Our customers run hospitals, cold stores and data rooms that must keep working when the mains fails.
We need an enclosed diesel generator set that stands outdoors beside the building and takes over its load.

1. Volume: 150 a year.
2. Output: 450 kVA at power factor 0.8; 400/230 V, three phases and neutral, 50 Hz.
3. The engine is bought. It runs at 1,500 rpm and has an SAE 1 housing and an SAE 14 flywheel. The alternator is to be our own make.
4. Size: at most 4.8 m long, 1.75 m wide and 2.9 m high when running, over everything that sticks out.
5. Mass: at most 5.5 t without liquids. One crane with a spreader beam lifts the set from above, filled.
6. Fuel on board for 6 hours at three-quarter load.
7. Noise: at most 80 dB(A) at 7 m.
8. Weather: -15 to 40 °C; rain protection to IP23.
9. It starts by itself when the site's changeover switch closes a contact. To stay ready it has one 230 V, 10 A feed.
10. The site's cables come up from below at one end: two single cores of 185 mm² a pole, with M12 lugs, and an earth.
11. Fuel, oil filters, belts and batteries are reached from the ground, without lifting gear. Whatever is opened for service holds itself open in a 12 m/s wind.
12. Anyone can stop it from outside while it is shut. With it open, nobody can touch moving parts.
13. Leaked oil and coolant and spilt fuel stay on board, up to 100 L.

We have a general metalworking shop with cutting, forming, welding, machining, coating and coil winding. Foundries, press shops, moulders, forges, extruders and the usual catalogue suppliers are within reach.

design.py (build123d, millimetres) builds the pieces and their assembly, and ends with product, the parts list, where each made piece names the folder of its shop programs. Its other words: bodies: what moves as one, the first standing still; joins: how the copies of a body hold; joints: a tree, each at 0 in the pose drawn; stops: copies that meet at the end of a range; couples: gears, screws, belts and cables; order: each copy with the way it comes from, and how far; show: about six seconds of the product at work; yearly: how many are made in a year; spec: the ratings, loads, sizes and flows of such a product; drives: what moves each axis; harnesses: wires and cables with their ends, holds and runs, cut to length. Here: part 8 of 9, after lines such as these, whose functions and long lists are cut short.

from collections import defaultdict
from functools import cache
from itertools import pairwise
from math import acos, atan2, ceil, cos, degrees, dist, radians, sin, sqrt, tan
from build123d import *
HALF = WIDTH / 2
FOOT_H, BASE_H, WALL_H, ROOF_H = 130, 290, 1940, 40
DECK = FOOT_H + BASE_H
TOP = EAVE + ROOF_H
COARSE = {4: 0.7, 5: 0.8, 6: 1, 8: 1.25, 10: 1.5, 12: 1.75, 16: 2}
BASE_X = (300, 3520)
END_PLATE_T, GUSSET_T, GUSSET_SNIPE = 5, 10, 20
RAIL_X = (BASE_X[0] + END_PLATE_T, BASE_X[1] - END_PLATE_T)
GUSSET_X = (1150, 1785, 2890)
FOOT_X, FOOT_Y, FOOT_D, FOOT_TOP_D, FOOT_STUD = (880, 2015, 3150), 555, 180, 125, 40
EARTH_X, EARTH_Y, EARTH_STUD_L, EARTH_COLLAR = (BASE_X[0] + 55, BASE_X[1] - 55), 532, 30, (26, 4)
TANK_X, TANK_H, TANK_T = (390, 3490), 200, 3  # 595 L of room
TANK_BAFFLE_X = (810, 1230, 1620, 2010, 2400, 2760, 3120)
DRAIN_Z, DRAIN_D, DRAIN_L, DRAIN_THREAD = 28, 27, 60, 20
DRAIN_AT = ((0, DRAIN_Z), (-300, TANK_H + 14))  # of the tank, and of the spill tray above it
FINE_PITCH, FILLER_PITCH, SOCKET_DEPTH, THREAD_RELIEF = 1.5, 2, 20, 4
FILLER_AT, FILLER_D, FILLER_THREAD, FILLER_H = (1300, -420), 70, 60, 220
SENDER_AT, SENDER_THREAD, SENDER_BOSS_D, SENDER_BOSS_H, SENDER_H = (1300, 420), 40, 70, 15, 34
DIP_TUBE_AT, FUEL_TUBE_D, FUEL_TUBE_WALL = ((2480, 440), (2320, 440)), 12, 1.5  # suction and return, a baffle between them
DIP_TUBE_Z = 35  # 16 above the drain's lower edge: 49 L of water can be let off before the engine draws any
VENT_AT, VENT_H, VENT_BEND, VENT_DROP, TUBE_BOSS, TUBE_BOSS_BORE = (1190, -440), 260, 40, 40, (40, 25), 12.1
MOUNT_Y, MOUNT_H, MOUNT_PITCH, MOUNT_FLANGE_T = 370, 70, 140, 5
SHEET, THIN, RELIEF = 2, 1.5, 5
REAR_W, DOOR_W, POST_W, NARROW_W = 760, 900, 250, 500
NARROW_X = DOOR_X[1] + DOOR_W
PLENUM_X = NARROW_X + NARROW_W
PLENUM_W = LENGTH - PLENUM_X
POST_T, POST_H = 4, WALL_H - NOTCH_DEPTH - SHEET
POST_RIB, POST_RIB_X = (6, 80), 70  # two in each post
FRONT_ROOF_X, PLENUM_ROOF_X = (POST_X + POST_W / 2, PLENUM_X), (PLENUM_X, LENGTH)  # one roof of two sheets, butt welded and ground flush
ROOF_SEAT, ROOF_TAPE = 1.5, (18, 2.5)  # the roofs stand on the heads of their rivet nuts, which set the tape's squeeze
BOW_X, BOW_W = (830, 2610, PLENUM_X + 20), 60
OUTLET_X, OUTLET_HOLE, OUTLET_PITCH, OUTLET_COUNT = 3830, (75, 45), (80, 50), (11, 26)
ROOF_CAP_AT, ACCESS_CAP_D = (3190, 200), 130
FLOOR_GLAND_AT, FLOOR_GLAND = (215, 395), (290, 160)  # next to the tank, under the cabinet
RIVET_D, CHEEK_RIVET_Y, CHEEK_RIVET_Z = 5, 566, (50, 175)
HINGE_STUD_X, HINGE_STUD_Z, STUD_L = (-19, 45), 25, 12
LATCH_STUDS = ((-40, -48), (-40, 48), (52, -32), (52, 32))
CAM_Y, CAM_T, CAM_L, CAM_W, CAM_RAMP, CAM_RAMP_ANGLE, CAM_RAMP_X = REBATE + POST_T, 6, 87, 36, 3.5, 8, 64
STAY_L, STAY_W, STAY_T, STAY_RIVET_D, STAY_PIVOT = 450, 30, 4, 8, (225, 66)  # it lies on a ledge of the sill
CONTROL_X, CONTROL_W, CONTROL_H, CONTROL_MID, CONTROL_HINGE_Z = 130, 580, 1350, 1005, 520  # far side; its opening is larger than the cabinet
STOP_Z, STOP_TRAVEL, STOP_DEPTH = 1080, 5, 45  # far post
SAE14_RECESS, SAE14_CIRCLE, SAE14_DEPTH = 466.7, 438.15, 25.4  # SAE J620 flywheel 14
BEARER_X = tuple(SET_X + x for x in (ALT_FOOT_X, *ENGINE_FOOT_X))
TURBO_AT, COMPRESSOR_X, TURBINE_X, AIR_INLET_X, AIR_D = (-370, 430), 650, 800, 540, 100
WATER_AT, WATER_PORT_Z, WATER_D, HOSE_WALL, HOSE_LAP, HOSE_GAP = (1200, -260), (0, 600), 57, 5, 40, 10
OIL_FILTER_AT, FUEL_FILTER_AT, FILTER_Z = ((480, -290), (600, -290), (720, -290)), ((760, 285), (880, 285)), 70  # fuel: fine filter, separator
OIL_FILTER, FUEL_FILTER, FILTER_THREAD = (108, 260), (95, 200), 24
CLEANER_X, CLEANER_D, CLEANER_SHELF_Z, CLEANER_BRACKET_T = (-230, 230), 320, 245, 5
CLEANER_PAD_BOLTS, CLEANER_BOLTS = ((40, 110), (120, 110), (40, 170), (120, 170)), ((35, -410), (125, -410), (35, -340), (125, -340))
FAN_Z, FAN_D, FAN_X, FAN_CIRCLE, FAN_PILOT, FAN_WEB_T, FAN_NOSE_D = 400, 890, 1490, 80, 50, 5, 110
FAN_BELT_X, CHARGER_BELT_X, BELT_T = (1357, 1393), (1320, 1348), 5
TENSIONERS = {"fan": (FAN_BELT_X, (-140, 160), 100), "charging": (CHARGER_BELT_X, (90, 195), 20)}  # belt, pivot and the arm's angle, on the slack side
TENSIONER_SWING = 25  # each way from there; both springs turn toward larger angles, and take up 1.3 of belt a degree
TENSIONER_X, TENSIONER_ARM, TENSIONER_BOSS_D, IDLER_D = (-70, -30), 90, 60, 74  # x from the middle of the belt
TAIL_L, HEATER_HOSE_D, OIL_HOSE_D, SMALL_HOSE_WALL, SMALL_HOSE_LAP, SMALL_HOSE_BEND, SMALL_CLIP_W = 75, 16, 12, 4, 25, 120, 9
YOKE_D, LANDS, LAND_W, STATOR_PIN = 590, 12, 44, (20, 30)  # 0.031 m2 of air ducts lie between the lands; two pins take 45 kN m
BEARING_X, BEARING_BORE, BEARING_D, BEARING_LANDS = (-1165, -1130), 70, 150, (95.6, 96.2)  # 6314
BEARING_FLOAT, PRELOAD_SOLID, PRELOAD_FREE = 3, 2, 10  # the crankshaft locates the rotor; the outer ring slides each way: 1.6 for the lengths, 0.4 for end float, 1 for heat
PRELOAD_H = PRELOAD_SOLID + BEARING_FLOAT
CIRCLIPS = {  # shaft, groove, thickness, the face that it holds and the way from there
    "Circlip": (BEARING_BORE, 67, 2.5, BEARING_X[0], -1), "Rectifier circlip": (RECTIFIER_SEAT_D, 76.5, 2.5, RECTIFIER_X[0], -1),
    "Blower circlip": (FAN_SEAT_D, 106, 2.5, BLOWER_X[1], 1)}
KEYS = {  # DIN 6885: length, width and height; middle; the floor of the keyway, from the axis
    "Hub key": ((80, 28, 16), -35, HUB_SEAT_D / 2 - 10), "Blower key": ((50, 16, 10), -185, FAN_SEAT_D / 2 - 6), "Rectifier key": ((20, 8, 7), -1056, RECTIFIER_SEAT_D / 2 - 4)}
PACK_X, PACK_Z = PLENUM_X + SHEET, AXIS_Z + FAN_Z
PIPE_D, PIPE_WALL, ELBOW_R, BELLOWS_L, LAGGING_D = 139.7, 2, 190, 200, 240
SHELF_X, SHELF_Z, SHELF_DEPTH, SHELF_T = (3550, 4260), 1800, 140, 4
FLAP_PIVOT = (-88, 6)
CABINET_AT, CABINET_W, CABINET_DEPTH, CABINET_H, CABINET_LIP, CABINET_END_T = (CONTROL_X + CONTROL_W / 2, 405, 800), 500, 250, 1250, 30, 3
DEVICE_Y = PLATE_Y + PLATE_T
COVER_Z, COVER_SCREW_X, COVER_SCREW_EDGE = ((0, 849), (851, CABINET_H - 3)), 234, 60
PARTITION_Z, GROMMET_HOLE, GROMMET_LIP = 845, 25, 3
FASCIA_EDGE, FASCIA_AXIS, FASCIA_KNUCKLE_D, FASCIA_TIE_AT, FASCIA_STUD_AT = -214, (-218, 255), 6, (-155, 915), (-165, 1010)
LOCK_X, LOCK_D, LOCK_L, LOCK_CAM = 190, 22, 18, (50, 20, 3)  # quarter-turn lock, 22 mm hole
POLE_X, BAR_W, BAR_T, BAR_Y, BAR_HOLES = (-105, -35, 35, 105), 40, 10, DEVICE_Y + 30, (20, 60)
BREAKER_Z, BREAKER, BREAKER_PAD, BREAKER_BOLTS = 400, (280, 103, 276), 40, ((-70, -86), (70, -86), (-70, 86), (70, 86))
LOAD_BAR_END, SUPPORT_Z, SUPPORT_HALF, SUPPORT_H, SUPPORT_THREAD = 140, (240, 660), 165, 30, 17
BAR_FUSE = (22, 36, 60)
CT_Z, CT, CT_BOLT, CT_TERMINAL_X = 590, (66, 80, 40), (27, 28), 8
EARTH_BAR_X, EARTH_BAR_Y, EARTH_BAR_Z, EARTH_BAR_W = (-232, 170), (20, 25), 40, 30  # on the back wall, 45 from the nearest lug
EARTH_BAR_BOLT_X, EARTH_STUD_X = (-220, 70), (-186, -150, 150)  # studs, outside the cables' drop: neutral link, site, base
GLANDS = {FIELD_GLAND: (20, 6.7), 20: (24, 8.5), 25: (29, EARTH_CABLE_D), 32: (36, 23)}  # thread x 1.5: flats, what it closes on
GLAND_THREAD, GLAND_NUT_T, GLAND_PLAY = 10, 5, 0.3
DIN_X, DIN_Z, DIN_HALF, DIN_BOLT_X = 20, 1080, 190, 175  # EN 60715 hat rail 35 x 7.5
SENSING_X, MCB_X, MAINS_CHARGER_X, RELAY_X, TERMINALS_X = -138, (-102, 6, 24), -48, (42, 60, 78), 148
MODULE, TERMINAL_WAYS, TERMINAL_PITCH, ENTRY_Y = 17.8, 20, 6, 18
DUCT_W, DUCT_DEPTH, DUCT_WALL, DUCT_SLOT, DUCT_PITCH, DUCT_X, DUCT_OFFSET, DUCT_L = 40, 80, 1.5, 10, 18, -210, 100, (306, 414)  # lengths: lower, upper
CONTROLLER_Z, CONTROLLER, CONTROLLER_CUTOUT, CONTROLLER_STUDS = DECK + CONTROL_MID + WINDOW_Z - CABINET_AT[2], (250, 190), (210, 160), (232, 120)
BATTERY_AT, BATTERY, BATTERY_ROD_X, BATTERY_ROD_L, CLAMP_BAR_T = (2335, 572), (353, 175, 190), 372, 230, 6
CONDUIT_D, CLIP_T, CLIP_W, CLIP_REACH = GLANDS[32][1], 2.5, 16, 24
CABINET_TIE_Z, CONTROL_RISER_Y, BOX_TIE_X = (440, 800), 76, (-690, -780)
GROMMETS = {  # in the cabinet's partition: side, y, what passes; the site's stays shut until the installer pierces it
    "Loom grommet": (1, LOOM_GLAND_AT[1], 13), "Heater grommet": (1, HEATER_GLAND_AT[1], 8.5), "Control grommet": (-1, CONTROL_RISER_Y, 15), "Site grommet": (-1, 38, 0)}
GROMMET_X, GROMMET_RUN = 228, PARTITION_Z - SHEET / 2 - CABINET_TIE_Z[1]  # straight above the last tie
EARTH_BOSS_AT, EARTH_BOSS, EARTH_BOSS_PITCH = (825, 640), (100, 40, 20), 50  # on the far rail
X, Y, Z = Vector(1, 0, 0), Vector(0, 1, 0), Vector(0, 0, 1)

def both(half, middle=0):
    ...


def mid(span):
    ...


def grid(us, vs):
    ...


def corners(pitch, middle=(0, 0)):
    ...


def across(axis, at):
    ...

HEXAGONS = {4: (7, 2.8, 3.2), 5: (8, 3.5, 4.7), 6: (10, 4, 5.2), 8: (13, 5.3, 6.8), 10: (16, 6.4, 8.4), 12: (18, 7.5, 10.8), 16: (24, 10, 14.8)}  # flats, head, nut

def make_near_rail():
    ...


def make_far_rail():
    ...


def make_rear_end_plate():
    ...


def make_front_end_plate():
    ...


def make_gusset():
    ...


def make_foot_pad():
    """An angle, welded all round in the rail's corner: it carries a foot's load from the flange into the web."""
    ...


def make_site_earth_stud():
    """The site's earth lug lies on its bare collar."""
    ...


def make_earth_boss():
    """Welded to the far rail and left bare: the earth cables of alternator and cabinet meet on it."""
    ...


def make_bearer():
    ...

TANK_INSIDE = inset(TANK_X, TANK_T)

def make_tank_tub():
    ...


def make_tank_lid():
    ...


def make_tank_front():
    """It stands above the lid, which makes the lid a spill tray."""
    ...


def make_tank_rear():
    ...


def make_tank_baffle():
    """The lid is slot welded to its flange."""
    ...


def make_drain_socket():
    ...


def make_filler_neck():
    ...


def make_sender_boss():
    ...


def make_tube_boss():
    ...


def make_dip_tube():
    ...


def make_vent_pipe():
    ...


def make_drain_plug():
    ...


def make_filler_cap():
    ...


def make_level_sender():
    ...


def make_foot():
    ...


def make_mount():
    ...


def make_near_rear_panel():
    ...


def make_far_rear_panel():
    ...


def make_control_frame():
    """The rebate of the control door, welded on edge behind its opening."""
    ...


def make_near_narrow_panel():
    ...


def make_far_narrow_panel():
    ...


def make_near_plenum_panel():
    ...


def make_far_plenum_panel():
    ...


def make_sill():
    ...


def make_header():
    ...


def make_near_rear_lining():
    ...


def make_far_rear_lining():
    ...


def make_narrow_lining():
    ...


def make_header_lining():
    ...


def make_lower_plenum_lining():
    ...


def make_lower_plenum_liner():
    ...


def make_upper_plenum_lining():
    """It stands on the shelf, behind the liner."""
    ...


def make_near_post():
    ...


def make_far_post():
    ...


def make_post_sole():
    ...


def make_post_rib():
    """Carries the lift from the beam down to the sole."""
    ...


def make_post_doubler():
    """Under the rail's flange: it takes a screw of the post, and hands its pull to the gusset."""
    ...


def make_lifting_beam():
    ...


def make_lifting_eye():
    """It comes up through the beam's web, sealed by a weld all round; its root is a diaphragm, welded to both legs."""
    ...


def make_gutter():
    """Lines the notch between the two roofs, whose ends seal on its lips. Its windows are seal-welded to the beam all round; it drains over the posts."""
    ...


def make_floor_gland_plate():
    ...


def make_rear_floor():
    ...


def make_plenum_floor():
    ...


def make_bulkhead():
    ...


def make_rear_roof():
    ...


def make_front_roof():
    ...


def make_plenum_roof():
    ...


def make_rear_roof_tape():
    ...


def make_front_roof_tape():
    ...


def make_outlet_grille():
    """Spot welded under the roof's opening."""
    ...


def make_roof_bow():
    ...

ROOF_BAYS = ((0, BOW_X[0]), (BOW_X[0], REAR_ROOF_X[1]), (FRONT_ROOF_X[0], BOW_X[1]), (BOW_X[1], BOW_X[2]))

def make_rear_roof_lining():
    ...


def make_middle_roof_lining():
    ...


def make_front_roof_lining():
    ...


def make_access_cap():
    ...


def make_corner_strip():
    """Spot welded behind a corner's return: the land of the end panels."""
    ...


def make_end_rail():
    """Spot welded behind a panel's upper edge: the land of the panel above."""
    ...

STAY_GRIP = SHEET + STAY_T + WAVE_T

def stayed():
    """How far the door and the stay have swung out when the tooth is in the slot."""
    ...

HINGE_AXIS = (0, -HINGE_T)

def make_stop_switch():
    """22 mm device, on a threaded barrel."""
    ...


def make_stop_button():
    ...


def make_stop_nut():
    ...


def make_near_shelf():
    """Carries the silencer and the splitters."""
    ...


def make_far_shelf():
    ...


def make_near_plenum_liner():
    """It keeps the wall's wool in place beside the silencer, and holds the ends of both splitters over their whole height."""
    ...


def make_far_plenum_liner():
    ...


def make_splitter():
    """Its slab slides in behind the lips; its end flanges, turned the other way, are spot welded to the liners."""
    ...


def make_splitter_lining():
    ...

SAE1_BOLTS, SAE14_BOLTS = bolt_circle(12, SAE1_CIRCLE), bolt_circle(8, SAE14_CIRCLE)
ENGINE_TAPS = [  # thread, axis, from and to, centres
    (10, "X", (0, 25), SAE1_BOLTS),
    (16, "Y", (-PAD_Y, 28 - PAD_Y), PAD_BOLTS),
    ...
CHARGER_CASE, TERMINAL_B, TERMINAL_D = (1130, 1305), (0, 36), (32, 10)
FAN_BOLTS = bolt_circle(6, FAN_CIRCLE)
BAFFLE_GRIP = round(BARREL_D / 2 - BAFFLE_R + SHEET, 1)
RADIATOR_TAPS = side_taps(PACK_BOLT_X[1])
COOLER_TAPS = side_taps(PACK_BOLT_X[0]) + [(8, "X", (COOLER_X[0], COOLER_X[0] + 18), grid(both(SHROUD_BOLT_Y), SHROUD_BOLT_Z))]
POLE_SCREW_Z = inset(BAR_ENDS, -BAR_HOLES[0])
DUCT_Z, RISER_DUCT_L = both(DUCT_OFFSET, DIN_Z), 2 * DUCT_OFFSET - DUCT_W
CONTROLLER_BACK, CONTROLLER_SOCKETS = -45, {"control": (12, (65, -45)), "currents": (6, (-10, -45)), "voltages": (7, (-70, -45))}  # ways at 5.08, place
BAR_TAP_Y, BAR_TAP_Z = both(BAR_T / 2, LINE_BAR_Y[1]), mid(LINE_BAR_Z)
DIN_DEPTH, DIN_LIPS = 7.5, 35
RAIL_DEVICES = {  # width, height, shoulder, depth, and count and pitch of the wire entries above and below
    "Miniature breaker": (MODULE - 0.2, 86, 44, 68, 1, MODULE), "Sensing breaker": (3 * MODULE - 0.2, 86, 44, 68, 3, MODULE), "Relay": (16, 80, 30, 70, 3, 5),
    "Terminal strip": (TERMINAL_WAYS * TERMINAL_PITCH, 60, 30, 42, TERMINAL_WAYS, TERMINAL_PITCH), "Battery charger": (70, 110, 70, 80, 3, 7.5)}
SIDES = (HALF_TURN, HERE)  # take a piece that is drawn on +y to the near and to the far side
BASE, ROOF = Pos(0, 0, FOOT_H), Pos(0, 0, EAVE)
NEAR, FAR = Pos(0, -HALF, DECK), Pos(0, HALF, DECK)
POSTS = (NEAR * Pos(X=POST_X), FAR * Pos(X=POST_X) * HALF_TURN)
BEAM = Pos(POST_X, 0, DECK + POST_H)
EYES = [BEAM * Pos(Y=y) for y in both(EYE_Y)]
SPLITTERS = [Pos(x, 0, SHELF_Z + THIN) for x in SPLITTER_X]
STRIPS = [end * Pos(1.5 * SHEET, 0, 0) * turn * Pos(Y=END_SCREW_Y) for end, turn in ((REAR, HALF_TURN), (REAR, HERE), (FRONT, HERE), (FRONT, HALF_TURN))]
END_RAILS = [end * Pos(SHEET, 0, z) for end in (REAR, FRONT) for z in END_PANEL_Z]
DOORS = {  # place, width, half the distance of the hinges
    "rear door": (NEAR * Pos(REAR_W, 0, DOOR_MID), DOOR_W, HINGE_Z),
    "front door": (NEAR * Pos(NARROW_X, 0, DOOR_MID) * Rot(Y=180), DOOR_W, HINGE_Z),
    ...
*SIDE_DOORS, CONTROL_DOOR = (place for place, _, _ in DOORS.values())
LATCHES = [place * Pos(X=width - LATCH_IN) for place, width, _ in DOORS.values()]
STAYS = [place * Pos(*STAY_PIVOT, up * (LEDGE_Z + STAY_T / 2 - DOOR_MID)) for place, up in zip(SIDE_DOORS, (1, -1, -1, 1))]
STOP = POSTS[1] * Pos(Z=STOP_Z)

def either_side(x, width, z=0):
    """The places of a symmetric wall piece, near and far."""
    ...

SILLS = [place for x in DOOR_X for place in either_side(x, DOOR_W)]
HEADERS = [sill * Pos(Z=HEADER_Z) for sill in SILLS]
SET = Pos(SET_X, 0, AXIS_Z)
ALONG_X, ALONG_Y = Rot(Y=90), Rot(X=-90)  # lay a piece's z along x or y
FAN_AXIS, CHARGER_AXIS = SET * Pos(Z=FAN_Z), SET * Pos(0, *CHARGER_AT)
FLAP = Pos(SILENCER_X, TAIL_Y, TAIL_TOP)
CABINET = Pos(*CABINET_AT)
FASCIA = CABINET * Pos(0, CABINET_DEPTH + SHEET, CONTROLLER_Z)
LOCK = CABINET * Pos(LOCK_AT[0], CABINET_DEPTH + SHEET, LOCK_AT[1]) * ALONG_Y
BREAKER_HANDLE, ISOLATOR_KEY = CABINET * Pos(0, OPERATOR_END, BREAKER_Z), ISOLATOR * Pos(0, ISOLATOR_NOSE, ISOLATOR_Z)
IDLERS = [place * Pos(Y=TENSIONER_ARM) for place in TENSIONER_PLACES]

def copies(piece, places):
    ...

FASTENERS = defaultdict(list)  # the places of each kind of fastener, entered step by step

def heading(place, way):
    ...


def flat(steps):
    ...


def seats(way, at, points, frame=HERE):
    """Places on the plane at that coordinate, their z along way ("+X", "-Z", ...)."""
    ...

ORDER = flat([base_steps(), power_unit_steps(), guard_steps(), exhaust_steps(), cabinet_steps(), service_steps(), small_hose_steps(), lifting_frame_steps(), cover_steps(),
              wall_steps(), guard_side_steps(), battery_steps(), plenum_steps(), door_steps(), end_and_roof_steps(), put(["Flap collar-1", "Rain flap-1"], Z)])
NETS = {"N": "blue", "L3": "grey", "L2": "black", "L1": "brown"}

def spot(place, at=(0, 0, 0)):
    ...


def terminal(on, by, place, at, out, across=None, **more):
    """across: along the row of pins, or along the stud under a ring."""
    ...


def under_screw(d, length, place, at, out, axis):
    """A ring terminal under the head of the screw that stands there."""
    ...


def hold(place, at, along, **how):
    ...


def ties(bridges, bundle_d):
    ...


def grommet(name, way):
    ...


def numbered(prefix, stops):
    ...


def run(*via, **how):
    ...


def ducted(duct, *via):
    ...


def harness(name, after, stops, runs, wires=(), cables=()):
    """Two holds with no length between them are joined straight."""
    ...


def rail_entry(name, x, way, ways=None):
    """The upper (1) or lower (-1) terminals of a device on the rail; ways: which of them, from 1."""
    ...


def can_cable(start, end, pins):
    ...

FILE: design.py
def cabinet_wiring():
    """Each device's upper terminals end in u, its lower ones in d. A relay has its contact above (1 common, 2 break, 3 make) and its coil below."""
    devices = {"f4": ("Sensing breaker-1", SENSING_X), "f3": ("Miniature breaker-1", MCB_X[0]), "g": ("Battery charger-1", MAINS_CHARGER_X),
               **{f"f{n}": (f"Miniature breaker-{n + 1}", MCB_X[n]) for n in (1, 2)}, **{f"k{n}": (f"Relay-{n}", x) for n, x in enumerate(RELAY_X, 1)},
               "x": ("Terminal strip-1", TERMINALS_X)}
    duct_y, riser_x, front_y, wall_x = DEVICE_Y + DIN_DEPTH + ENTRY_Y, DUCT_X + DUCT_W / 2, DEVICE_Y + CT[1] + 5, -226
    stops = {**numbered("riser", (hold(CABINET, (riser_x, duct_y, z), Z) for z in (DUCT_Z[0] - 45, DUCT_Z[0] - 12))),
             "wall1": ties("control_riser", 7)[0], "wall2": ties("control_riser", 15)[1], "grommet": grommet("Control grommet", Z),
             "side": hold(CABINET, (wall_x, CONTROL_RISER_Y, SUPPORT_Z[1] + 20), Z), "swing": ties("fascia", 16)[0],
             "loop": hold(CABINET, (-120, CABINET_DEPTH - 100, FASCIA_TIE_AT[1]), -Y),
             "stud": terminal("Earth stud-2", "ring M6", CABINET, (FASCIA_STUD_AT[0], CABINET_DEPTH, FASCIA_STUD_AT[1]), -Z, -Y),
             **{name: terminal("Controller-1", f"pluggable 5.08 {ways}", FASCIA, (x, CONTROLLER_BACK, z), -Y, X) for name, (ways, (x, z)) in CONTROLLER_SOCKETS.items()},
             "trip": terminal("Breaker-1", "ferrule", CABINET, (-BREAKER[0] / 2, CONTROL_RISER_Y, BREAKER_Z - 40), -X, Y, pitch=8),
             "pe": terminal("Earth bar-1", "ring M6", CABINET, (EARTH_BAR_BOLT_X[0], EARTH_BAR_Y[1], EARTH_BAR_Z), Z, Y)}
    runs = [run("riser1", "riser2", dressed=True), ducted("Lower duct-1", "riser2", 54, "by f4d"),
            ducted("Riser duct-1", "riser2", 249, spot(CABINET, (riser_x, duct_y, DUCT_Z[1])), "by f4u"),
            run("wall1", 405, "pe"), run("wall1", 135, "trip"), run("riser1", 105, "grommet", GROMMET_RUN, "wall2", "side", "wall1", cover="ties"),
            run("riser1", 290, "swing", 101, "loop", cover="spiral"), run("loop", 150, "stud"),
            *(run("loop", length, name, cover="ties") for name, length in (("control", 215), ("currents", 135), ("voltages", 75)))]
    for way, letter, z, duct, last_l in zip((-1, 1), "du", DUCT_Z, ("Lower duct-1", "Upper duct-1"), (69, 122)):
        *served, (last, _, last_x) = ends = [(key + letter, *device) for key, device in devices.items() if way > 0 or key != "x"]
        forks = {"by " + end: hold(CABINET, (x, duct_y, z), X) for end, _, x in served}
        stops |= forks | {end: rail_entry(name, x, way) for end, name, x in ends}
        runs += [ducted(duct, *forks), run(list(forks)[-1], last_l, spot(CABINET, (last_x, duct_y, z)), last, dressed=True),
                 *(run("by " + end, DUCT_OFFSET - RAIL_DEVICES[name[:-2]][1] / 2 - 4, end, dressed=True) for end, name, _ in served)]
    for n, x in enumerate(POLE_X):
        tap = CABINET * Pos(x, BAR_TAP_Y[1], BAR_TAP_Z)
        stops |= {f"pole{n}": hold(CABINET, (x - 30, front_y, CT_Z + 38), X),
                  f"bar{n}": terminal(f"Bar fuse-{n}", "ferrule", tap, (0, ENTRY_Y, -BAR_FUSE[2] / 2), -Z) if n else under_screw(6, 12, tap, (0, 0, 0), -X, Y)}
        ways = ([f"bar{n}"], [f"pole{n - 1}"]) if n else ((147, spot(tap, (-BAR_W, BAR_T / 2, -BAR_T)), "bar0"), (120, "side"))
        runs += [run(f"pole{n}", *via, dressed=True) for via in ways]
        if n:
            stops[f"ct{n}"] = terminal(f"Current transformer-{n}", "fork M4", CABINET, (x, DEVICE_Y + CT[1], CT_Z), Z, Y,
                                       pins={str(k): spot(CABINET, (u, DEVICE_Y + CT[1], CT_Z)) for k, u in enumerate(both(CT_TERMINAL_X, x), 1)})
            runs.append(run(f"pole{n}", 44, f"ct{n}", dressed=True))
    chains = [  # net, wire, amps, the terminals that it loops through
        ("B+", "2.5 mm2 red", 12, "xu.1 f2u.1 f1u.1 gd.1"), ("0V", "2.5 mm2 black", 5, "xu.2 gd.3"), ("0V", "1.5 mm2 black", 1, "xu.2 control.1 xu.20"),
        ("0V", "1.5 mm2 black", 0.2, "gd.3 k1d.3 k2d.3 k3d.3 trip.2"), ("+24V", "1.5 mm2 red", 3, "control.2 f1d.1 xu.11"), ("ECU+", "1.5 mm2 red", 8, "f2d.1 xu.3"),
        ("STOP", "1.5 mm2 pink", 3, "xu.12 k2u.1 k1u.1 control.3"), ("FUEL", "1 mm2 orange", 0.1, "control.4 k2d.1 k3d.1"), ("CRANK", "1 mm2 violet", 0.1, "control.5 k1d.1"),
        ("RUN", "1 mm2 orange", 0.2, "k2u.3 xu.4"), ("START", "1.5 mm2 violet", 3, "k1u.3 xu.5"), ("D+", "1 mm2 white", 0.2, "control.6 xu.6"),
        ("TRIP", "1 mm2 white", 0.1, "control.7 trip.1"), ("REMOTE START", "1 mm2 yellow", 0.02, "control.8 xu.19"),
        ("LEVEL", "1 mm2 grey", 0.02, "control.9 xu.9"), ("LEVEL 0V", "1 mm2 brown", 0.02, "control.10 xu.10"),
        ("SITE L", "2.5 mm2 brown", 10, "xu.13 f3u.1"), ("FUSED L", "1.5 mm2 brown", 6.5, "f3d.1 k3u.1"), ("FUSED L", "1.5 mm2 brown", 1, "f3d.1 gu.1"),
        ("SITE N", "1.5 mm2 blue", 1, "xu.14 gu.2"), ("HEAT", "1.5 mm2 brown", 6.5, "k3u.2 xu.16"), ("PE", "2.5 mm2 green-yellow", 0, "gu.3 xu.17 stud.1"),
        ("PE", "2.5 mm2 green-yellow", 0, "xu.18 pe.1"), ("N", "1.5 mm2 600 V blue", 0.01, "bar0.1 voltages.1")]
    for n, (net, colour) in list(enumerate(NETS.items()))[1:]:
        chains += [(net + " FUSED", "1.5 mm2 600 V " + colour, 0.01, f"bar{n}.1 f4d.{n}"), (net + " SENSE", "1 mm2 600 V " + colour, 0.01, f"f4u.{n} voltages.{2 * n + 1}"),
                   *((f"{net} S{k}", "2.5 mm2 " + colour, 4, f"ct{n}.{k} currents.{2 * n + k - 2}") for k in (1, 2))]
    wires = [[net, a, b, size, amps] for net, size, amps, chain in chains for a, b in pairwise(chain.split())]
    yield harness("Cabinet wiring", "@control plate", stops, runs, wires, [can_cable("control", "xu", (11, 7))])


# ================================================================ list of pieces
BLACK, SAND, ENGINE_GREEN, ALTERNATOR_BLUE, CABINET_GREY, HEAT_SILVER = (f"#{colour} paint" for colour in ("0d1014", "b4ab8c", "2f5240", "22303c", "c5c7c4", "a9abad"))
S235, DC01, ZINC, STAINLESS = "mild steel S235", "steel DC01", "zinc steel", "stainless steel 304"


def made(material, finish, names, **more):
    return {name: {"folder": name.lower().replace(" ", "_"), "material": material, "finish": finish, **more} for name in names.split(", ")}


def bought(sold_as, material, finish, grams, *threads, **more):
    return {"bought": sold_as, "material": material, "finish": finish, "grams": grams, **({"threads": flat(threads)} if threads else {}), **more}


def tapped(d, axis, span, centres=((0, 0),), pitch=None, male=False):
    return [{"male": male, "d": d, "pitch": pitch or COARSE[d], **{end: list(across(axis, at).from_local_coords(centre)) for end, at in zip(("from", "to"), span)}}
            for centre in centres]


def studded(*where, pitch=None):
    return tapped(*where, pitch=pitch, male=True)


MADE = {
    **made(S235, BLACK, "Near rail, Far rail, Rear end plate, Front end plate, Gusset, Foot pad, Bearer, Tank tub, Tank lid, Tank rear, Tank front, Tank baffle, Tube boss, "
           "Dip tube, Vent pipe, Engine foot, Engine foot rib, Cleaner bracket, Near upright, Far upright, Upright sole, Charge pipe, Hose bead, "
           "Battery clamp, Isolator bracket, Post doubler, Charge pipe stay"),
    **made(S235, BLACK, "Drain socket", threads=tapped(DRAIN_THREAD, "Z", (DRAIN_L, DRAIN_L - SOCKET_DEPTH), pitch=FINE_PITCH)),
    **made(S235, BLACK, "Filler neck", threads=tapped(FILLER_THREAD, "Z", (FILLER_H, FILLER_H - SOCKET_DEPTH), pitch=FILLER_PITCH)),
    **made(S235, BLACK, "Sender boss", threads=tapped(SENDER_THREAD, "Z", (SENDER_BOSS_H, 0), pitch=FINE_PITCH)),
    **made(S235, SAND, "Near post, Far post, Post rib, Post sole, Lifting beam, Lifting eye, Near shelf, Far shelf, Control frame"),
    **made(DC01, SAND, "Gutter, Near rear panel, Far rear panel, Near narrow panel, Far narrow panel, Near plenum panel, Far plenum panel, Sill, Header, Rear floor, "
           "Plenum floor, Bulkhead, Rear roof, Front roof, Plenum roof, Outlet grille, Roof bow, Corner strip, End rail, Skirt, Lower intake panel, "
           "Upper intake panel, Lower front panel, Upper front panel, Hood, Near hood cheek, Far hood cheek, Hood divider, Door, Door angle, "
           "Control door, Control door angle"),
    **made("foam", "#2b2b2d plastic", "Near rear lining, Far rear lining, Narrow lining, Header lining, Rear roof lining, "
           "Middle roof lining, Front roof lining, Hood lining, Door lining, Window tape"),
    **made("ceramic fibre board", "#2b2b2d plastic", "Upper plenum lining, Lower plenum lining, Front lining, Splitter lining"),
    **made("acrylic", "clear", "Window pane"),
    **made(S235, ZINC, "Latch cam, Door stay, Slide bush"),
    **made(DC01, BLACK, "Shroud, Fan ring, Near fan guard, Far fan guard, Belt guard top, Belt guard side, Belt guard floor, Trough end, Belt shield, Battery tray"),
    **made(S235, HEAT_SILVER, "Pipe flange, Exhaust riser, Bellows ring, Exhaust pipe, Silencer shell, Silencer end, Silencer partition, Transfer tube, "
           "Silencer inlet, Tail pipe, Silencer foot, Sliding silencer foot"),
    **made(DC01, HEAT_SILVER, "Heat guard"),
    **made("stainless steel 430", "stainless steel", "Manifold shield"),
    **made("stainless steel 316L", "stainless steel", "Bellows"),
    **made(S235, ALTERNATOR_BLUE, "Barrel, Barrel ring, Barrel lug, Foot saddle, Alternator sole, Box saddle, Lead duct, Board cleat, Bearing cap, Inner bearing cap"),
    **made(DC01, ALTERNATOR_BLUE, "Outlet screen, Inlet screen, Exciter screen, Diode screen, Air baffle, Terminal box, Terminal box lid, Trimmer cover"),
    **made("PC V0", "clear", "Link barrier"),
    **made("cast iron", ALTERNATOR_BLUE, "Adaptor, End bracket"),
    **made("steel C45", "steel", "Rotor shaft"),
    **made("steel C45", "blackened steel", "Coupling hub"),
    **made("spring steel", "blackened steel", "Coupling disc"),
    **made(S235, "blackened steel", "Clamp ring"),
    **made("aluminium A356", "aluminium", "Blower"),
    **made("electrical steel M400-50A", "steel", "Stator core, Rotor core, Exciter rotor core, Exciter field core"),
    **made("copper winding", "copper", "Stator winding, Field coil, Exciter winding, Exciter coil"),
    **made("aluminium 1350", "aluminium", "Damper bar, Damper plate"),
    **made("aluminium 6063-T6", "aluminium", "Coil wedge"),
    **made("aluminium 6061-T6", "aluminium", "Rectifier plate"),
    **made("aluminium 5052-H32", "aluminium", "Floor gland plate, Cabinet gland plate, Transit frame"),
    **made("GPO-3 laminate", "#9c2f24 plastic", "Terminal board, Bar support"),
    **made("copper ETP", "tin", "Terminal link, Line bar, Load bar, Earth bar"),
    **made("FR4", "green", "Regulator board"),
    **made("rubber EPDM", "black rubber", "Cable transit"),
    **made(DC01, CABINET_GREY, "Cabinet, Cabinet floor, Cabinet partition, Cabinet top, Breaker cover, Control fascia"),
    **made(S235, CABINET_GREY, "Pedestal, Front pedestal cheek, Rear pedestal cheek"),
    **made(STAINLESS, "stainless steel", "Earth boss"),
    **made("galvanised steel DX51D", ZINC, "Power plate, Control plate, Splitter, Near plenum liner, Far plenum liner, Lower plenum liner, Front liner"),
    **{f"{on} tie bridge": {"folder": "tie_bridge", "material": DC01, "finish": finish}
       for on, finish in (("Base", BLACK), ("Post", SAND), ("Box", ALTERNATOR_BLUE), ("Cabinet", CABINET_GREY), ("Fascia", CABINET_GREY))},
}

STANDARDS = {"Screw": "ISO4017", "Nut": "ISO4032", "Washer": "ISO7089", "Standoff": "STANDOFF"}
HARDWARE = {
    **{name: {"bought": name.replace(kind, standard)} for kind, standard in STANDARDS.items() for name in FASTENERS if name.startswith(kind + " M")},
    "Panel screw": {"bought": "ISO7380 M8x20", "finish": "black paint"},
    "Gutter screw": {"bought": "ISO7380 M8x20", "finish": SAND},
    "Hood rivet": {"bought": f"RIVET {RIVET_D}x{SHEET + THIN}", "finish": SAND},
    "Stay rivet": {"bought": f"RIVET {STAY_RIVET_D}x{STAY_GRIP}"},
    "Baffle rivet": {"bought": f"RIVET {RIVET_D}x{BAFFLE_GRIP}"},
    "Wave washer": {"bought": "DIN137 M8"},
    "Battery rod": {"bought": f"ROD M8x{BATTERY_ROD_L}"},
    "Cam washer": bought("large washer ISO 7093 M6", "steel", ZINC, 3),
    "Conical washer": bought("conical spring washer DIN 6796 M12", "spring steel", ZINC, 12),
    "Site earth stud": bought(f"weld-on earthing stud with collar M12 x {EARTH_STUD_L}", STAINLESS, "stainless steel", 40, studded(12, "Z", (EARTH_COLLAR[1], EARTH_STUD_L))),
    "Weld nut M12": bought("hexagon weld nut DIN 929 M12", S235, BLACK, 14, tapped(12, "Z", (0, HEXAGONS[12][2]))),
    "Skirt stud": bought(f"weld stud ISO 13918 M8 x {STUD_L}", S235, SAND, 5, studded(8, "Z", (0, STUD_L))),
    "Earth stud": bought(f"weld stud ISO 13918 M6 x {STUD_L}, copper plated", S235, "copper", 3, studded(6, "Z", (0, STUD_L))),
    **{f"Rivet nut M{d}": bought(f"blind rivet nut M{d}, small head", "steel", ZINC, grams, tapped(d, "Z", (0, -d - 4)), set=True) for d, grams in ((6, 3), (8, 5))},
    "Roof nut": bought("blind rivet nut M8, flat head", "steel", ZINC, 6, tapped(8, "Z", (ROOF_SEAT, -12)), set=True),
    **{f"Gland M{d}": bought(f"cable gland M{d} x 1.5, IP68", "PA6", "black plastic", d // 2, studded(d, "Z", (0, -GLAND_THREAD), pitch=FINE_PITCH)) for d in GLANDS},
    **{f"Gland nut M{d}": bought(f"gland lock nut M{d} x 1.5", "PA6", "black plastic", d // 8, tapped(d, "Z", (0, GLAND_NUT_T), pitch=FINE_PITCH)) for d in GLANDS},
    **{name: bought(f"worm-drive hose clip DIN 3017, {size}", STAINLESS, "stainless steel", grams) for name, size, grams in (
        ("Hose clip 12", "12 to 22", 12), ("Hose clip 16", "16 to 27", 13), ("Coolant hose clip", "50 to 70", 32), ("Charge hose clip", "90 to 110", 42),
        ("Air hose clip", "100 to 120", 45))},
    "Loom clip": bought(f"rubber-lined P-clip {CONDUIT_D}", "steel", "black rubber", 18),
}

HINGE, LATCH = "surface hinge 100 x 80, 180 degrees, four studs M6", "recessed T-handle latch with key lock, quarter turn with detents"
STOP_BUTTON = "emergency stop button 22 mm, latching, break contact 24 V 6 A"
CANOPY_UNITS = {
    "Drain plug": bought("hexagon screw plug M20 x 1.5 with seal", "steel", "blackened steel", 90, studded(DRAIN_THREAD, "Z", (0, -14), pitch=FINE_PITCH)),
    "Filler cap": bought("fuel cap M60 x 2 with NBR seal", "PA6", "black plastic", 90, studded(FILLER_THREAD, "Z", (0, -14), pitch=FILLER_PITCH)),
    "Level sender": bought("fuel level sender 200 mm, 10 to 180 ohm, M40 x 1.5", STAINLESS, "stainless steel", 350, studded(SENDER_THREAD, "Z", (0, -12), pitch=FINE_PITCH)),
    "Foot": bought("conical rubber-metal machine foot 180 x 130, stud M16, 12 kN", "rubber NR", "#2c2a2a plastic", 3200, studded(16, "Z", (FOOT_H, FOOT_H + FOOT_STUD))),
    "Mount": bought("flanged anti-vibration mount 100 x 70, M16, 6 kN", "steel", ZINC, 1500, tapped(16, "Z", (MOUNT_H, MOUNT_H - 35))),
    "Hinge foot": bought(HINGE, "zinc", "black paint", 120, studded(6, "Y", (0, STUD_L), grid(HINGE_STUD_X[:1], both(HINGE_STUD_Z)))),
    "Hinge leaf": bought(HINGE, "zinc", "black paint", 230, studded(6, "Y", (0, STUD_L), grid(HINGE_STUD_X[1:], both(HINGE_STUD_Z)))),
    "Latch body": bought(LATCH, "zinc", "black paint", 480, studded(6, "Y", (0, STUD_L), LATCH_STUDS)),
    "Latch handle": bought(LATCH, "zinc", "black paint", 190, tapped(6, "Y", (CAM_Y + CAM_T - 0.2, CAM_Y - 14))),
    "Door seal": bought("self-adhesive EPDM sponge bulb seal 14 x 8, hollow, 50 N/m, frame 884 x 1409", "foam", "black rubber", 150),
    "Control door seal": bought("self-adhesive EPDM sponge bulb seal 14 x 8, hollow, 50 N/m, frame 564 x 1334", "foam", "black rubber", 125),
    "Rear roof tape": bought("self-adhesive EPDM sponge sealing tape 18 x 2.5, 6.3 m", "foam", "black rubber", 40),
    "Front roof tape": bought("self-adhesive EPDM sponge sealing tape 18 x 2.5, 7.8 m", "foam", "black rubber", 50),
    "Roof cap": bought(f"snap-in access cap {ACCESS_CAP_D}", "TPE", "black plastic", 70),
    "Stop switch": bought(STOP_BUTTON, "PA6", "yellow plastic", 50, studded(22, "Y", (0, 18), pitch=1)),
    "Stop button": bought(STOP_BUTTON, "PA6", "red plastic", 15),
    "Stop nut": bought("ring nut M22 x 1", "PA6", "black plastic", 3, tapped(22, "Z", (0, 8), pitch=1)),
}

ENGINE = "diesel engine, six cylinders in line, 12.8 L, turbocharged, 435 kW at 1500 rpm, SAE 1 housing, SAE 14 flywheel"
CHARGER, FAN_HUB = "charging alternator 28 V 55 A with pulley", "fan hub with sealed bearings and pulley 200"
TENSIONER = f"automatic belt tensioner with idler {IDLER_D}, arm {TENSIONER_ARM}, 30 N m, {2 * TENSIONER_SWING} degrees of travel"
RAIN_CAP = f"exhaust rain cap {PIPE_D} with clamp"

ENGINE_UNITS = {
    "Engine": bought(ENGINE, "cast iron", ENGINE_GREEN, 960000, *(tapped(*taps) for taps in ENGINE_TAPS),
                     studded(FILTER_THREAD, "Z", (FILTER_Z, FILTER_Z - 15), OIL_FILTER_AT + FUEL_FILTER_AT, pitch=FINE_PITCH)),
    "Crankshaft": bought(ENGINE, "steel", "steel", 230000, tapped(12, "X", (SAE14_DEPTH, SAE14_DEPTH + 25), SAE14_BOLTS)),
    **{name: bought(f"spin-on {name.lower()} M{FILTER_THREAD} x 1.5", "steel", "white paint", grams, tapped(FILTER_THREAD, "Z", (0, -20), pitch=FINE_PITCH))
       for name, grams in (("Oil filter", 1200), ("Fuel filter", 750), ("Water separator", 950))},
    "Starter": bought("offset gear-reduction starter 24 V 7 kW with solenoid and pilot relay", "steel", "black paint", 13000),
    "Engine control unit": bought("electronic control unit 24 V 8 A, CAN J1939", "aluminium", "aluminium", 2200),
    "Fuse box": bought("bolt-down fuse box 32 V with fuses of 15 A and 70 A", "PA6-GF30 V0", "black plastic", 180),
    "Charging alternator": bought(CHARGER, "aluminium", "aluminium", 5000),
    "Charging pulley": bought(CHARGER, "steel", ZINC, 1800),
    "Tensioner": bought(TENSIONER, "aluminium", "aluminium", 900),
    "Idler": bought(TENSIONER, "steel", "blackened steel", 500),
    "Fan bracket": bought(FAN_HUB, "cast iron", ENGINE_GREEN, 9000),
    "Fan pulley": bought(FAN_HUB, "cast iron", "blackened steel", 9000, tapped(10, "X", (FAN_X, FAN_X - 25), FAN_BOLTS)),
    "Fan": bought(f"pusher impeller {FAN_D}, eight blades", "PA6-GF30", "black plastic", 7000),
    "Fan belt": bought("ribbed belt 10PK", "rubber EPDM", "black rubber", 300),
    "Charging belt": bought("ribbed belt 8PK", "rubber EPDM", "black rubber", 200),
    "Air cleaner": bought(f"dry air cleaner {CLEANER_D} with rain cap and restriction indicator, 30 m3/min", "PP-GF30", "black plastic", 7500,
                          tapped(8, "Z", (CLEANER_SHELF_Z, CLEANER_SHELF_Z + 20), CLEANER_BOLTS)),
    "Radiator": bought("aluminium radiator, core 1000 x 1000 x 100, with expansion tank and pressure cap", "aluminium", "black paint", 62000,
                       *(tapped(*taps) for taps in RADIATOR_TAPS)),
    "Charge cooler": bought("aluminium charge air cooler, core 1000 x 1000 x 75", "aluminium", "aluminium", 36000, *(tapped(*taps) for taps in COOLER_TAPS)),
    "Air hose": bought(f"intake hose, bore {AIR_D}", "rubber EPDM", "black rubber", 600),
    "Charge hose": bought("silicone charge air hose, bore 89", "silicone", "#a8401f plastic", 160),
    "Hump hose": bought("silicone charge air hose with two humps, four plies, bore 89", "silicone", "#a8401f plastic", 340),
    "Top hose": bought(f"coolant elbow hose, bore {WATER_D}, long", "rubber EPDM", "black rubber", 900),
    "Bottom hose": bought(f"coolant elbow hose, bore {WATER_D}, short", "rubber EPDM", "black rubber", 670),
    "Heater feed hose": bought(f"coolant hose, bore {HEATER_HOSE_D}, feed", "rubber EPDM", "black rubber", 160),
    "Heater return hose": bought(f"coolant hose, bore {HEATER_HOSE_D}, return", "rubber EPDM", "black rubber", 150),
    "Fuel hose": bought(f"NBR fuel hose, bore {FUEL_TUBE_D}", "rubber NBR", "black rubber", 130),
    "Oil drain hose": bought(f"NBR oil hose, bore {OIL_HOSE_D}, suction", "rubber NBR", "black rubber", 90),
    "Oil outlet hose": bought(f"NBR oil hose, bore {OIL_HOSE_D}, outlet", "rubber NBR", "black rubber", 50),
    "Coolant heater": bought("coolant heater 230 V 1500 W with thermostat and thermal cut-out", "aluminium", "aluminium", 1800),
    "Sump pump": bought("hand-worked sump drain pump with cock", "brass", "brass", 900),
    "Exhaust elbow": bought(f"welding elbow {PIPE_D} x {PIPE_WALL}, radius {ELBOW_R}", S235, HEAT_SILVER, 2030),
    "Exhaust gasket": bought("graphite flange gasket DN125 PN6 with steel insert", "graphite", "dark grey paint", 90),
    "Near lagging": bought("glass fibre lagging jacket 50 mm with lacing wire, 650 C, left half", "fabric", "#b9bbb8 plastic", 2600),
    "Far lagging": bought("glass fibre lagging jacket 50 mm with lacing wire, 650 C, right half", "fabric", "#b9bbb8 plastic", 2600),
    "Bellows jacket": bought("glass fibre wrap-round jacket 30 mm with lacing wire, 650 C, for bellows and flange DN125", "fabric", "#b9bbb8 plastic", 1400),
    "Flap collar": bought(RAIN_CAP, "steel", ZINC, 250),
    "Rain flap": bought(RAIN_CAP, "steel", ZINC, 250),
}

BREAKER_UNIT = "moulded-case circuit breaker, four poles, 400 V 800 A, 36 kA, with shunt trip and rotary operator"
ISOLATOR_UNIT, BATTERY_TERMINAL = "battery isolator switch 24 V 300 A with key", "battery post clamp for 70 mm2"
FASCIA_HINGE, FASCIA_LOCK = "continuous steel hinge with a stop at 90 degrees", "quarter-turn cabinet lock M22, double bit, with detent and screwed cam"
ELECTRICAL_UNITS = {
    "Bearing inner ring": {"bought": "BEARING 6314"},
    "Bearing outer ring": {"bought": "BEARING 6314"},
    "Preload washer": bought(f"bearing preload wave washer for a bore of {BEARING_D}, free {PRELOAD_FREE}, solid {PRELOAD_SOLID}, 400 N at {PRELOAD_H}", "spring steel", "blackened steel", 55),
    **{name: bought(f"parallel key DIN 6885 A {b} x {h} x {length}", "steel C45", "steel", length * b * h // 138) for name, ((length, b, h), _, _) in KEYS.items()},
    **{name: bought(f"circlip {kind} {d} x {t}", "spring steel", "blackened steel", grams, flexible=True)
       for (name, (d, _, t, _, _)), kind, grams in zip(CIRCLIPS.items(), ("DIN 471", "DIN 471", "light series"), (22, 27, 40))},
    "Stator pin": bought(f"dowel pin ISO 8734 {STATOR_PIN[0]} m6 x {STATOR_PIN[1]}", "steel", "steel", 74),
    "Exciter magnet": bought("block magnet Sm2Co17, 44 x 20 x 3, 300 C", "magnet SmCo", "steel", 22),
    "Grease nipple": bought("grease nipple DIN 71412 A M6", "steel", ZINC, 3, studded(6, "Z", (0, -5))),
    **{f"{pole} diode module": bought(f"three-phase half-bridge diode module 1200 V 100 A, common {common}, base 93 x 20", "PBT-GF30 V0", "black plastic", 110)
       for pole, common in (("Plus", "cathode"), ("Minus", "anode"))},
    "Varistor": bought("block varistor 250 V with leads", "PBT-GF30 V0", "#27508f plastic", 45),
    "Lead grommet": bought("EPDM edge trim for sheet of 2", "rubber EPDM", "black rubber", 20),
    **{name: bought(f"membrane grommet for a hole of {GROMMET_HOLE}, IP54", "rubber EPDM", "black rubber", 4) for name in GROMMETS},
    "Cable lug": bought("compression cable lug 185 mm2, M12", "copper", "tin", 130),
    "Breaker": bought(BREAKER_UNIT, "BMC", "dark grey plastic", 13000, tapped(12, "Y", (BAR_Y, BAR_Y - 23), grid(POLE_X, POLE_SCREW_Z))),
    "Breaker handle": bought(BREAKER_UNIT, "PA6-GF30 V0", "black plastic", 90),
    "Controller": bought("generator set controller 24 V 8 W with display and CAN", "PC V0", "dark grey plastic", 800, studded(5, "Y", (0, -STUD_L), corners(CONTROLLER_STUDS))),
    "Current transformer": bought("current transformer 800/5 A for a bar of 40 x 10", "PC V0", "black plastic", 350),
    "Bar fuse": bought("bar-mounted fuse holder, stud M6, with fuse 10 x 38 gG 6 A, 500 V, 120 kA", "PA6-GF30 V0", "black plastic", 60, studded(6, "Y", (0, 1 - BAR_T))),
    "Fascia hinge foot": bought(FASCIA_HINGE, DC01, CABINET_GREY, 240),
    "Fascia hinge leaf": bought(FASCIA_HINGE, DC01, CABINET_GREY, 150),
    "Fascia lock body": bought(FASCIA_LOCK, "zinc", "chrome", 35, studded(LOCK_D, "Z", (0, -LOCK_L), pitch=1)),
    "Fascia lock cam": bought(FASCIA_LOCK, "steel", ZINC, 45),
    "Fascia lock nut": bought("steel ring nut M22 x 1", "steel", ZINC, 20, tapped(LOCK_D, "Z", (0, 8), pitch=1)),
    "DIN rail": bought(f"hat rail EN 60715 35 x 7.5, {2 * DIN_HALF} long", "steel", ZINC, 130),
    "Miniature breaker": bought("miniature circuit breaker, one pole, 10 A, 230 V AC or 60 V DC", "PA6 V0", "light grey plastic", 120),
    "Sensing breaker": bought("miniature circuit breaker, three poles, 400 V 2 A", "PA6 V0", "light grey plastic", 360),
    "Relay": bought("relay on a rail socket, coil 24 V with diode, changeover contact 250 V 16 A", "PA6 V0", "#27508f plastic", 70),
    "Terminal strip": bought(f"rail terminal blocks 4 mm2, {TERMINAL_WAYS} ways, 14 bridged to 15, 17 and 18 earthed", "PA6 V0", "grey plastic", 190),
    "Battery charger": bought("battery charger for the rail, 230 V to 24 V 5 A", "aluminium", "aluminium", 550),
    **{name: bought(f"slotted wiring duct {DUCT_W} x {DUCT_DEPTH} with lid, {length} long", "PVC", "grey plastic", length // 2)
       for name, length in zip(("Lower duct", "Upper duct", "Riser duct"), (*DUCT_L, RISER_DUCT_L))},
    "Battery": bought("lead-acid starter battery 12 V 100 Ah, case L5", "PP", "black plastic", 23000),
    "Plus clamp": bought(BATTERY_TERMINAL + ", plus", "brass", "tin", 130),
    "Minus clamp": bought(BATTERY_TERMINAL + ", minus", "brass", "tin", 130),
    "Battery link": bought("battery series link with a post clamp at each end", "brass", "tin", 200),
    "Plus boot": bought("battery terminal boot, red", "TPE", "red plastic", 10),
    "Minus boot": bought("battery terminal boot, black", "TPE", "black plastic", 10),
    "Isolator": bought(ISOLATOR_UNIT, "PA6-GF30 V0", "black plastic", 260),
    "Isolator key": bought(ISOLATOR_UNIT, "PA6-GF30 V0", "red plastic", 25),
}
PIECES = MADE | HARDWARE | CANOPY_UNITS | ENGINE_UNITS | ELECTRICAL_UNITS


# ================================================================ what moves
RPM, ENGINE_KW, DOOR_SWING, QUARTER_TURN, FLAP_SWING = 1500, 435, 175, 90, 85
RATED_TORQUE = round(9550 * ENGINE_KW / RPM, -1)
DOOR_STAYED, STAY_OUT = (round(angle, 2) for angle in stayed())


def hinge(name, place, axis, at=(0, 0, 0), on="frame", swing=None, **more):
    return {"name": name, "type": "hinge", "on": on, "moves": name, "at": spot(place, at), "axis": heading(place, axis), **({"range": [0, swing]} if swing else {}), **more}


def joints():
    yield hinge("crank", SET, -X)  # anticlockwise, seen from the flywheel
    yield hinge("fan", FAN_AXIS, -X, X * mid(FAN_BELT_X))
    yield hinge("charging rotor", CHARGER_AXIS, -X, X * mid(CHARGER_CASE))
    for name, place in zip(TENSIONERS, IDLERS):
        yield hinge(name + " idler", place, -X)
    for n, (name, (place, _, _)) in enumerate(DOORS.items(), 1):
        yield hinge(name, place, -Z, Vector(HINGE_AXIS), swing=DOOR_SWING, after={name + " latch": QUARTER_TURN}, holds_by="hand")
        yield hinge(name + " latch", LATCHES[n - 1], Y, on=name, swing=QUARTER_TURN, holds_by=[f"Latch body-{n}", f"Latch handle-{n}"])
    for n, (name, place) in enumerate(zip(DOORS, STAYS), 1):
        yield hinge(name + " stay", place, -Z, swing=STAY_OUT, after={name + " latch": QUARTER_TURN, name: DOOR_STAYED}, holds_by=[f"Wave washer-{n}", f"Door stay-{n}"])
    yield hinge("rain flap", FLAP, -Y, (FLAP_PIVOT[0], 0, FLAP_PIVOT[1]), swing=FLAP_SWING, holds_by="load")
    yield hinge("breaker handle", BREAKER_HANDLE, -Y, swing=QUARTER_TURN, holds_by=["Breaker-1", "Breaker handle-1"])
    yield hinge("fascia", CABINET, Z, (*FASCIA_AXIS, mid(COVER_Z[1])), swing=QUARTER_TURN, holds_by="hand",
                after={"control door latch": QUARTER_TURN, "control door": DOOR_SWING, "fascia lock": QUARTER_TURN})
    yield hinge("fascia lock", LOCK, Z, on="fascia", swing=QUARTER_TURN, holds_by=["Fascia lock body-1", "Fascia lock cam-1"])
    yield hinge("isolator key", ISOLATOR_KEY, -Y, swing=QUARTER_TURN, holds_by=["Isolator-1", "Isolator key-1"])
    yield hinge("stop button", STOP, Y, swing=STOP_TRAVEL, holds_by=["Stop switch-1", "Stop button-1"], type="slide")


def belt_drive(follower, wheel, belt_name):
    return {"follows": follower, "drive": "crank", "between": [wheel, "Crankshaft-1"], "belt": belt_name}


def show():
    side_doors = list(DOORS)[:len(STAYS)]
    return [
        {"move": {name + " latch": QUARTER_TURN for name in DOORS}, "seconds": 0.5},
        {"move": dict.fromkeys(DOORS, DOOR_STAYED), "seconds": 1.3},
        {"move": {**{name + " stay": STAY_OUT for name in side_doors}, "isolator key": QUARTER_TURN}, "seconds": 0.6},
        {"move": {"crank": 360, "rain flap": FLAP_SWING}, "seconds": 1},
        {"move": {"crank": 720, "breaker handle": QUARTER_TURN}, "seconds": 0.6, "steady": True},
        {"move": {"crank": 2160}, "seconds": 2.4, "steady": True},
    ]


if __name__ == "__main__":
    assembly = Compound(children=[
        BASE * make_near_rail(),  # Near rail-1
        BASE * make_far_rail(),  # Far rail-1
        *copies(make_rear_end_plate(), [BASE * Pos(X=BASE_X[0] + END_PLATE_T / 2) * turn for turn in SIDES]),  # Rear end plate
        BASE * Pos(X=RAIL_X[1]) * make_front_end_plate(),  # Front end plate-1
        *copies(make_gusset(), [BASE * Pos(X=x) * turn for turn in SIDES for x in GUSSET_X]),  # Gusset
        *copies(make_foot_pad(), [BASE * Pos(X=x) * turn for turn in SIDES for x in FOOT_X]),  # Foot pad
        Pos(*EARTH_BOSS_AT, DECK) * make_earth_boss(),  # Earth boss-1
        *copies(make_site_earth_stud(), FASTENERS["Site earth stud"]),  # Site earth stud
        *copies(make_bearer(), [Pos(x, 0, DECK) for x in BEARER_X]),  # Bearer
        BASE * make_tank_tub(),  # Tank tub-1
        BASE * make_tank_lid(),  # Tank lid-1
        BASE * Pos(X=TANK_X[0]) * make_tank_rear(),  # Tank rear-1
        BASE * Pos(X=TANK_INSIDE[1]) * make_tank_front(),  # Tank front-1
        *copies(make_tank_baffle(), [BASE * Pos(x, 0, TANK_T) for x in TANK_BAFFLE_X]),  # Tank baffle
        *copies(make_drain_socket(), seats("-X", TANK_X[0], DRAIN_AT, BASE)),  # Drain socket
        *copies(make_drain_plug(), seats("-X", TANK_X[0] - DRAIN_L, DRAIN_AT, BASE)),  # Drain plug
        BASE * Pos(*FILLER_AT, TANK_H) * make_filler_neck(),  # Filler neck-1
        BASE * Pos(*FILLER_AT, TANK_H + FILLER_H) * make_filler_cap(),  # Filler cap-1
        BASE * Pos(*SENDER_AT, TANK_H) * make_sender_boss(),  # Sender boss-1
        BASE * Pos(*SENDER_AT, TANK_H + SENDER_BOSS_H) * make_level_sender(),  # Level sender-1
        *copies(make_tube_boss(), [BASE * Pos(*at, TANK_H) for at in (*DIP_TUBE_AT, VENT_AT)]),  # Tube boss
        *copies(make_dip_tube(), [BASE * Pos(*at, DIP_TUBE_Z) for at in DIP_TUBE_AT]),  # Dip tube
        BASE * Pos(*VENT_AT, TANK_H) * make_vent_pipe(),  # Vent pipe-1
        *copies(make_foot(), [Pos(*at) for at in grid(FOOT_X, both(FOOT_Y))]),  # Foot
        *copies(make_mount(), [Pos(*at, DECK) for at in grid(BEARER_X, both(MOUNT_Y))]),  # Mount

        POSTS[0] * make_near_post(),  # Near post-1
        POSTS[1] * make_far_post(),  # Far post-1
        *copies(make_post_sole(), POSTS),  # Post sole
        *copies(make_post_rib(), [post * Pos(X=x) for post in POSTS for x in both(POST_RIB_X)]),  # Post rib
        *copies(make_post_doubler(), FASTENERS["Post doubler"]),  # Post doubler
        BEAM * make_lifting_beam(),  # Lifting beam-1
        *copies(make_lifting_eye(), EYES),  # Lifting eye
        BEAM * make_gutter(),  # Gutter-1
        STOP * make_stop_switch(),  # Stop switch-1
        STOP * make_stop_button(),  # Stop button-1
        STOP * Pos(Y=POST_T) * ALONG_Y * make_stop_nut(),  # Stop nut-1

        NEAR * make_near_rear_panel(),  # Near rear panel-1
        FAR * make_far_rear_panel(),  # Far rear panel-1
        NEAR * Pos(X=NARROW_X) * make_near_narrow_panel(),  # Near narrow panel-1
        FAR * Pos(X=NARROW_X) * make_far_narrow_panel(),  # Far narrow panel-1
        NEAR * Pos(X=PLENUM_X) * make_near_plenum_panel(),  # Near plenum panel-1
        FAR * Pos(X=PLENUM_X) * make_far_plenum_panel(),  # Far plenum panel-1
        *copies(make_sill(), SILLS),  # Sill
        *copies(make_header(), HEADERS),  # Header
        CONTROL_DOOR * Pos(X=CONTROL_W / 2) * make_control_frame(),  # Control frame-1
        NEAR * make_near_rear_lining(),  # Near rear lining-1
        FAR * make_far_rear_lining(),  # Far rear lining-1
        *copies(make_narrow_lining(), either_side(NARROW_X, NARROW_W)),  # Narrow lining
        *copies(make_header_lining(), HEADERS),  # Header lining
        *copies(make_lower_plenum_lining(), either_side(PLENUM_X, PLENUM_W)),  # Lower plenum lining
        *copies(make_lower_plenum_liner(), either_side(PLENUM_X, PLENUM_W)),  # Lower plenum liner
        *copies(make_upper_plenum_lining(), either_side(PLENUM_X, PLENUM_W, SHELF_Z - DECK)),  # Upper plenum lining
        Pos(SHELF_X[0], -HALF, SHELF_Z) * make_near_shelf(),  # Near shelf-1
        Pos(SHELF_X[0], HALF, SHELF_Z) * make_far_shelf(),  # Far shelf-1
        Pos(0, -HALF, SHELF_Z) * make_near_plenum_liner(),  # Near plenum liner-1
        Pos(0, HALF, SHELF_Z) * make_far_plenum_liner(),  # Far plenum liner-1
        *copies(make_splitter(), SPLITTERS),  # Splitter
        *copies(make_splitter_lining(), SPLITTERS),  # Splitter lining
        Pos(Z=DECK + SHEET) * make_rear_floor(),  # Rear floor-1
        Pos(*FLOOR_GLAND_AT, DECK + 2 * SHEET) * make_floor_gland_plate(),  # Floor gland plate-1
        Pos(PLENUM_X, 0, DECK + SHEET) * make_plenum_floor(),  # Plenum floor-1
        Pos(PACK_X, 0, DECK) * make_bulkhead(),  # Bulkhead-1

        ROOF * make_rear_roof(),  # Rear roof-1
        ROOF * Pos(X=FRONT_ROOF_X[0]) * make_front_roof(),  # Front roof-1
        ROOF * Pos(X=PLENUM_X) * make_plenum_roof(),  # Plenum roof-1
        ROOF * make_rear_roof_tape(),  # Rear roof tape-1
        ROOF * Pos(X=FRONT_ROOF_X[0]) * make_front_roof_tape(),  # Front roof tape-1
        Pos(OUTLET_X, 0, TOP - 2 * SHEET) * make_outlet_grille(),  # Outlet grille-1
        *copies(make_roof_bow(), [ROOF * Pos(X=x) for x in BOW_X]),  # Roof bow
        *copies(make_rear_roof_lining(), [ROOF * Pos(X=x) for x, _ in ROOF_BAYS[:2]]),  # Rear roof lining
        ROOF * Pos(X=ROOF_BAYS[2][0]) * make_middle_roof_lining(),  # Middle roof lining-1
        ROOF * Pos(X=ROOF_BAYS[3][0]) * make_front_roof_lining(),  # Front roof lining-1
        Pos(*ROOF_CAP_AT, TOP) * make_access_cap(),  # Roof cap-1

        *copies(make_corner_strip(), STRIPS),  # Corner strip
        *copies(make_end_rail(), END_RAILS),  # End rail
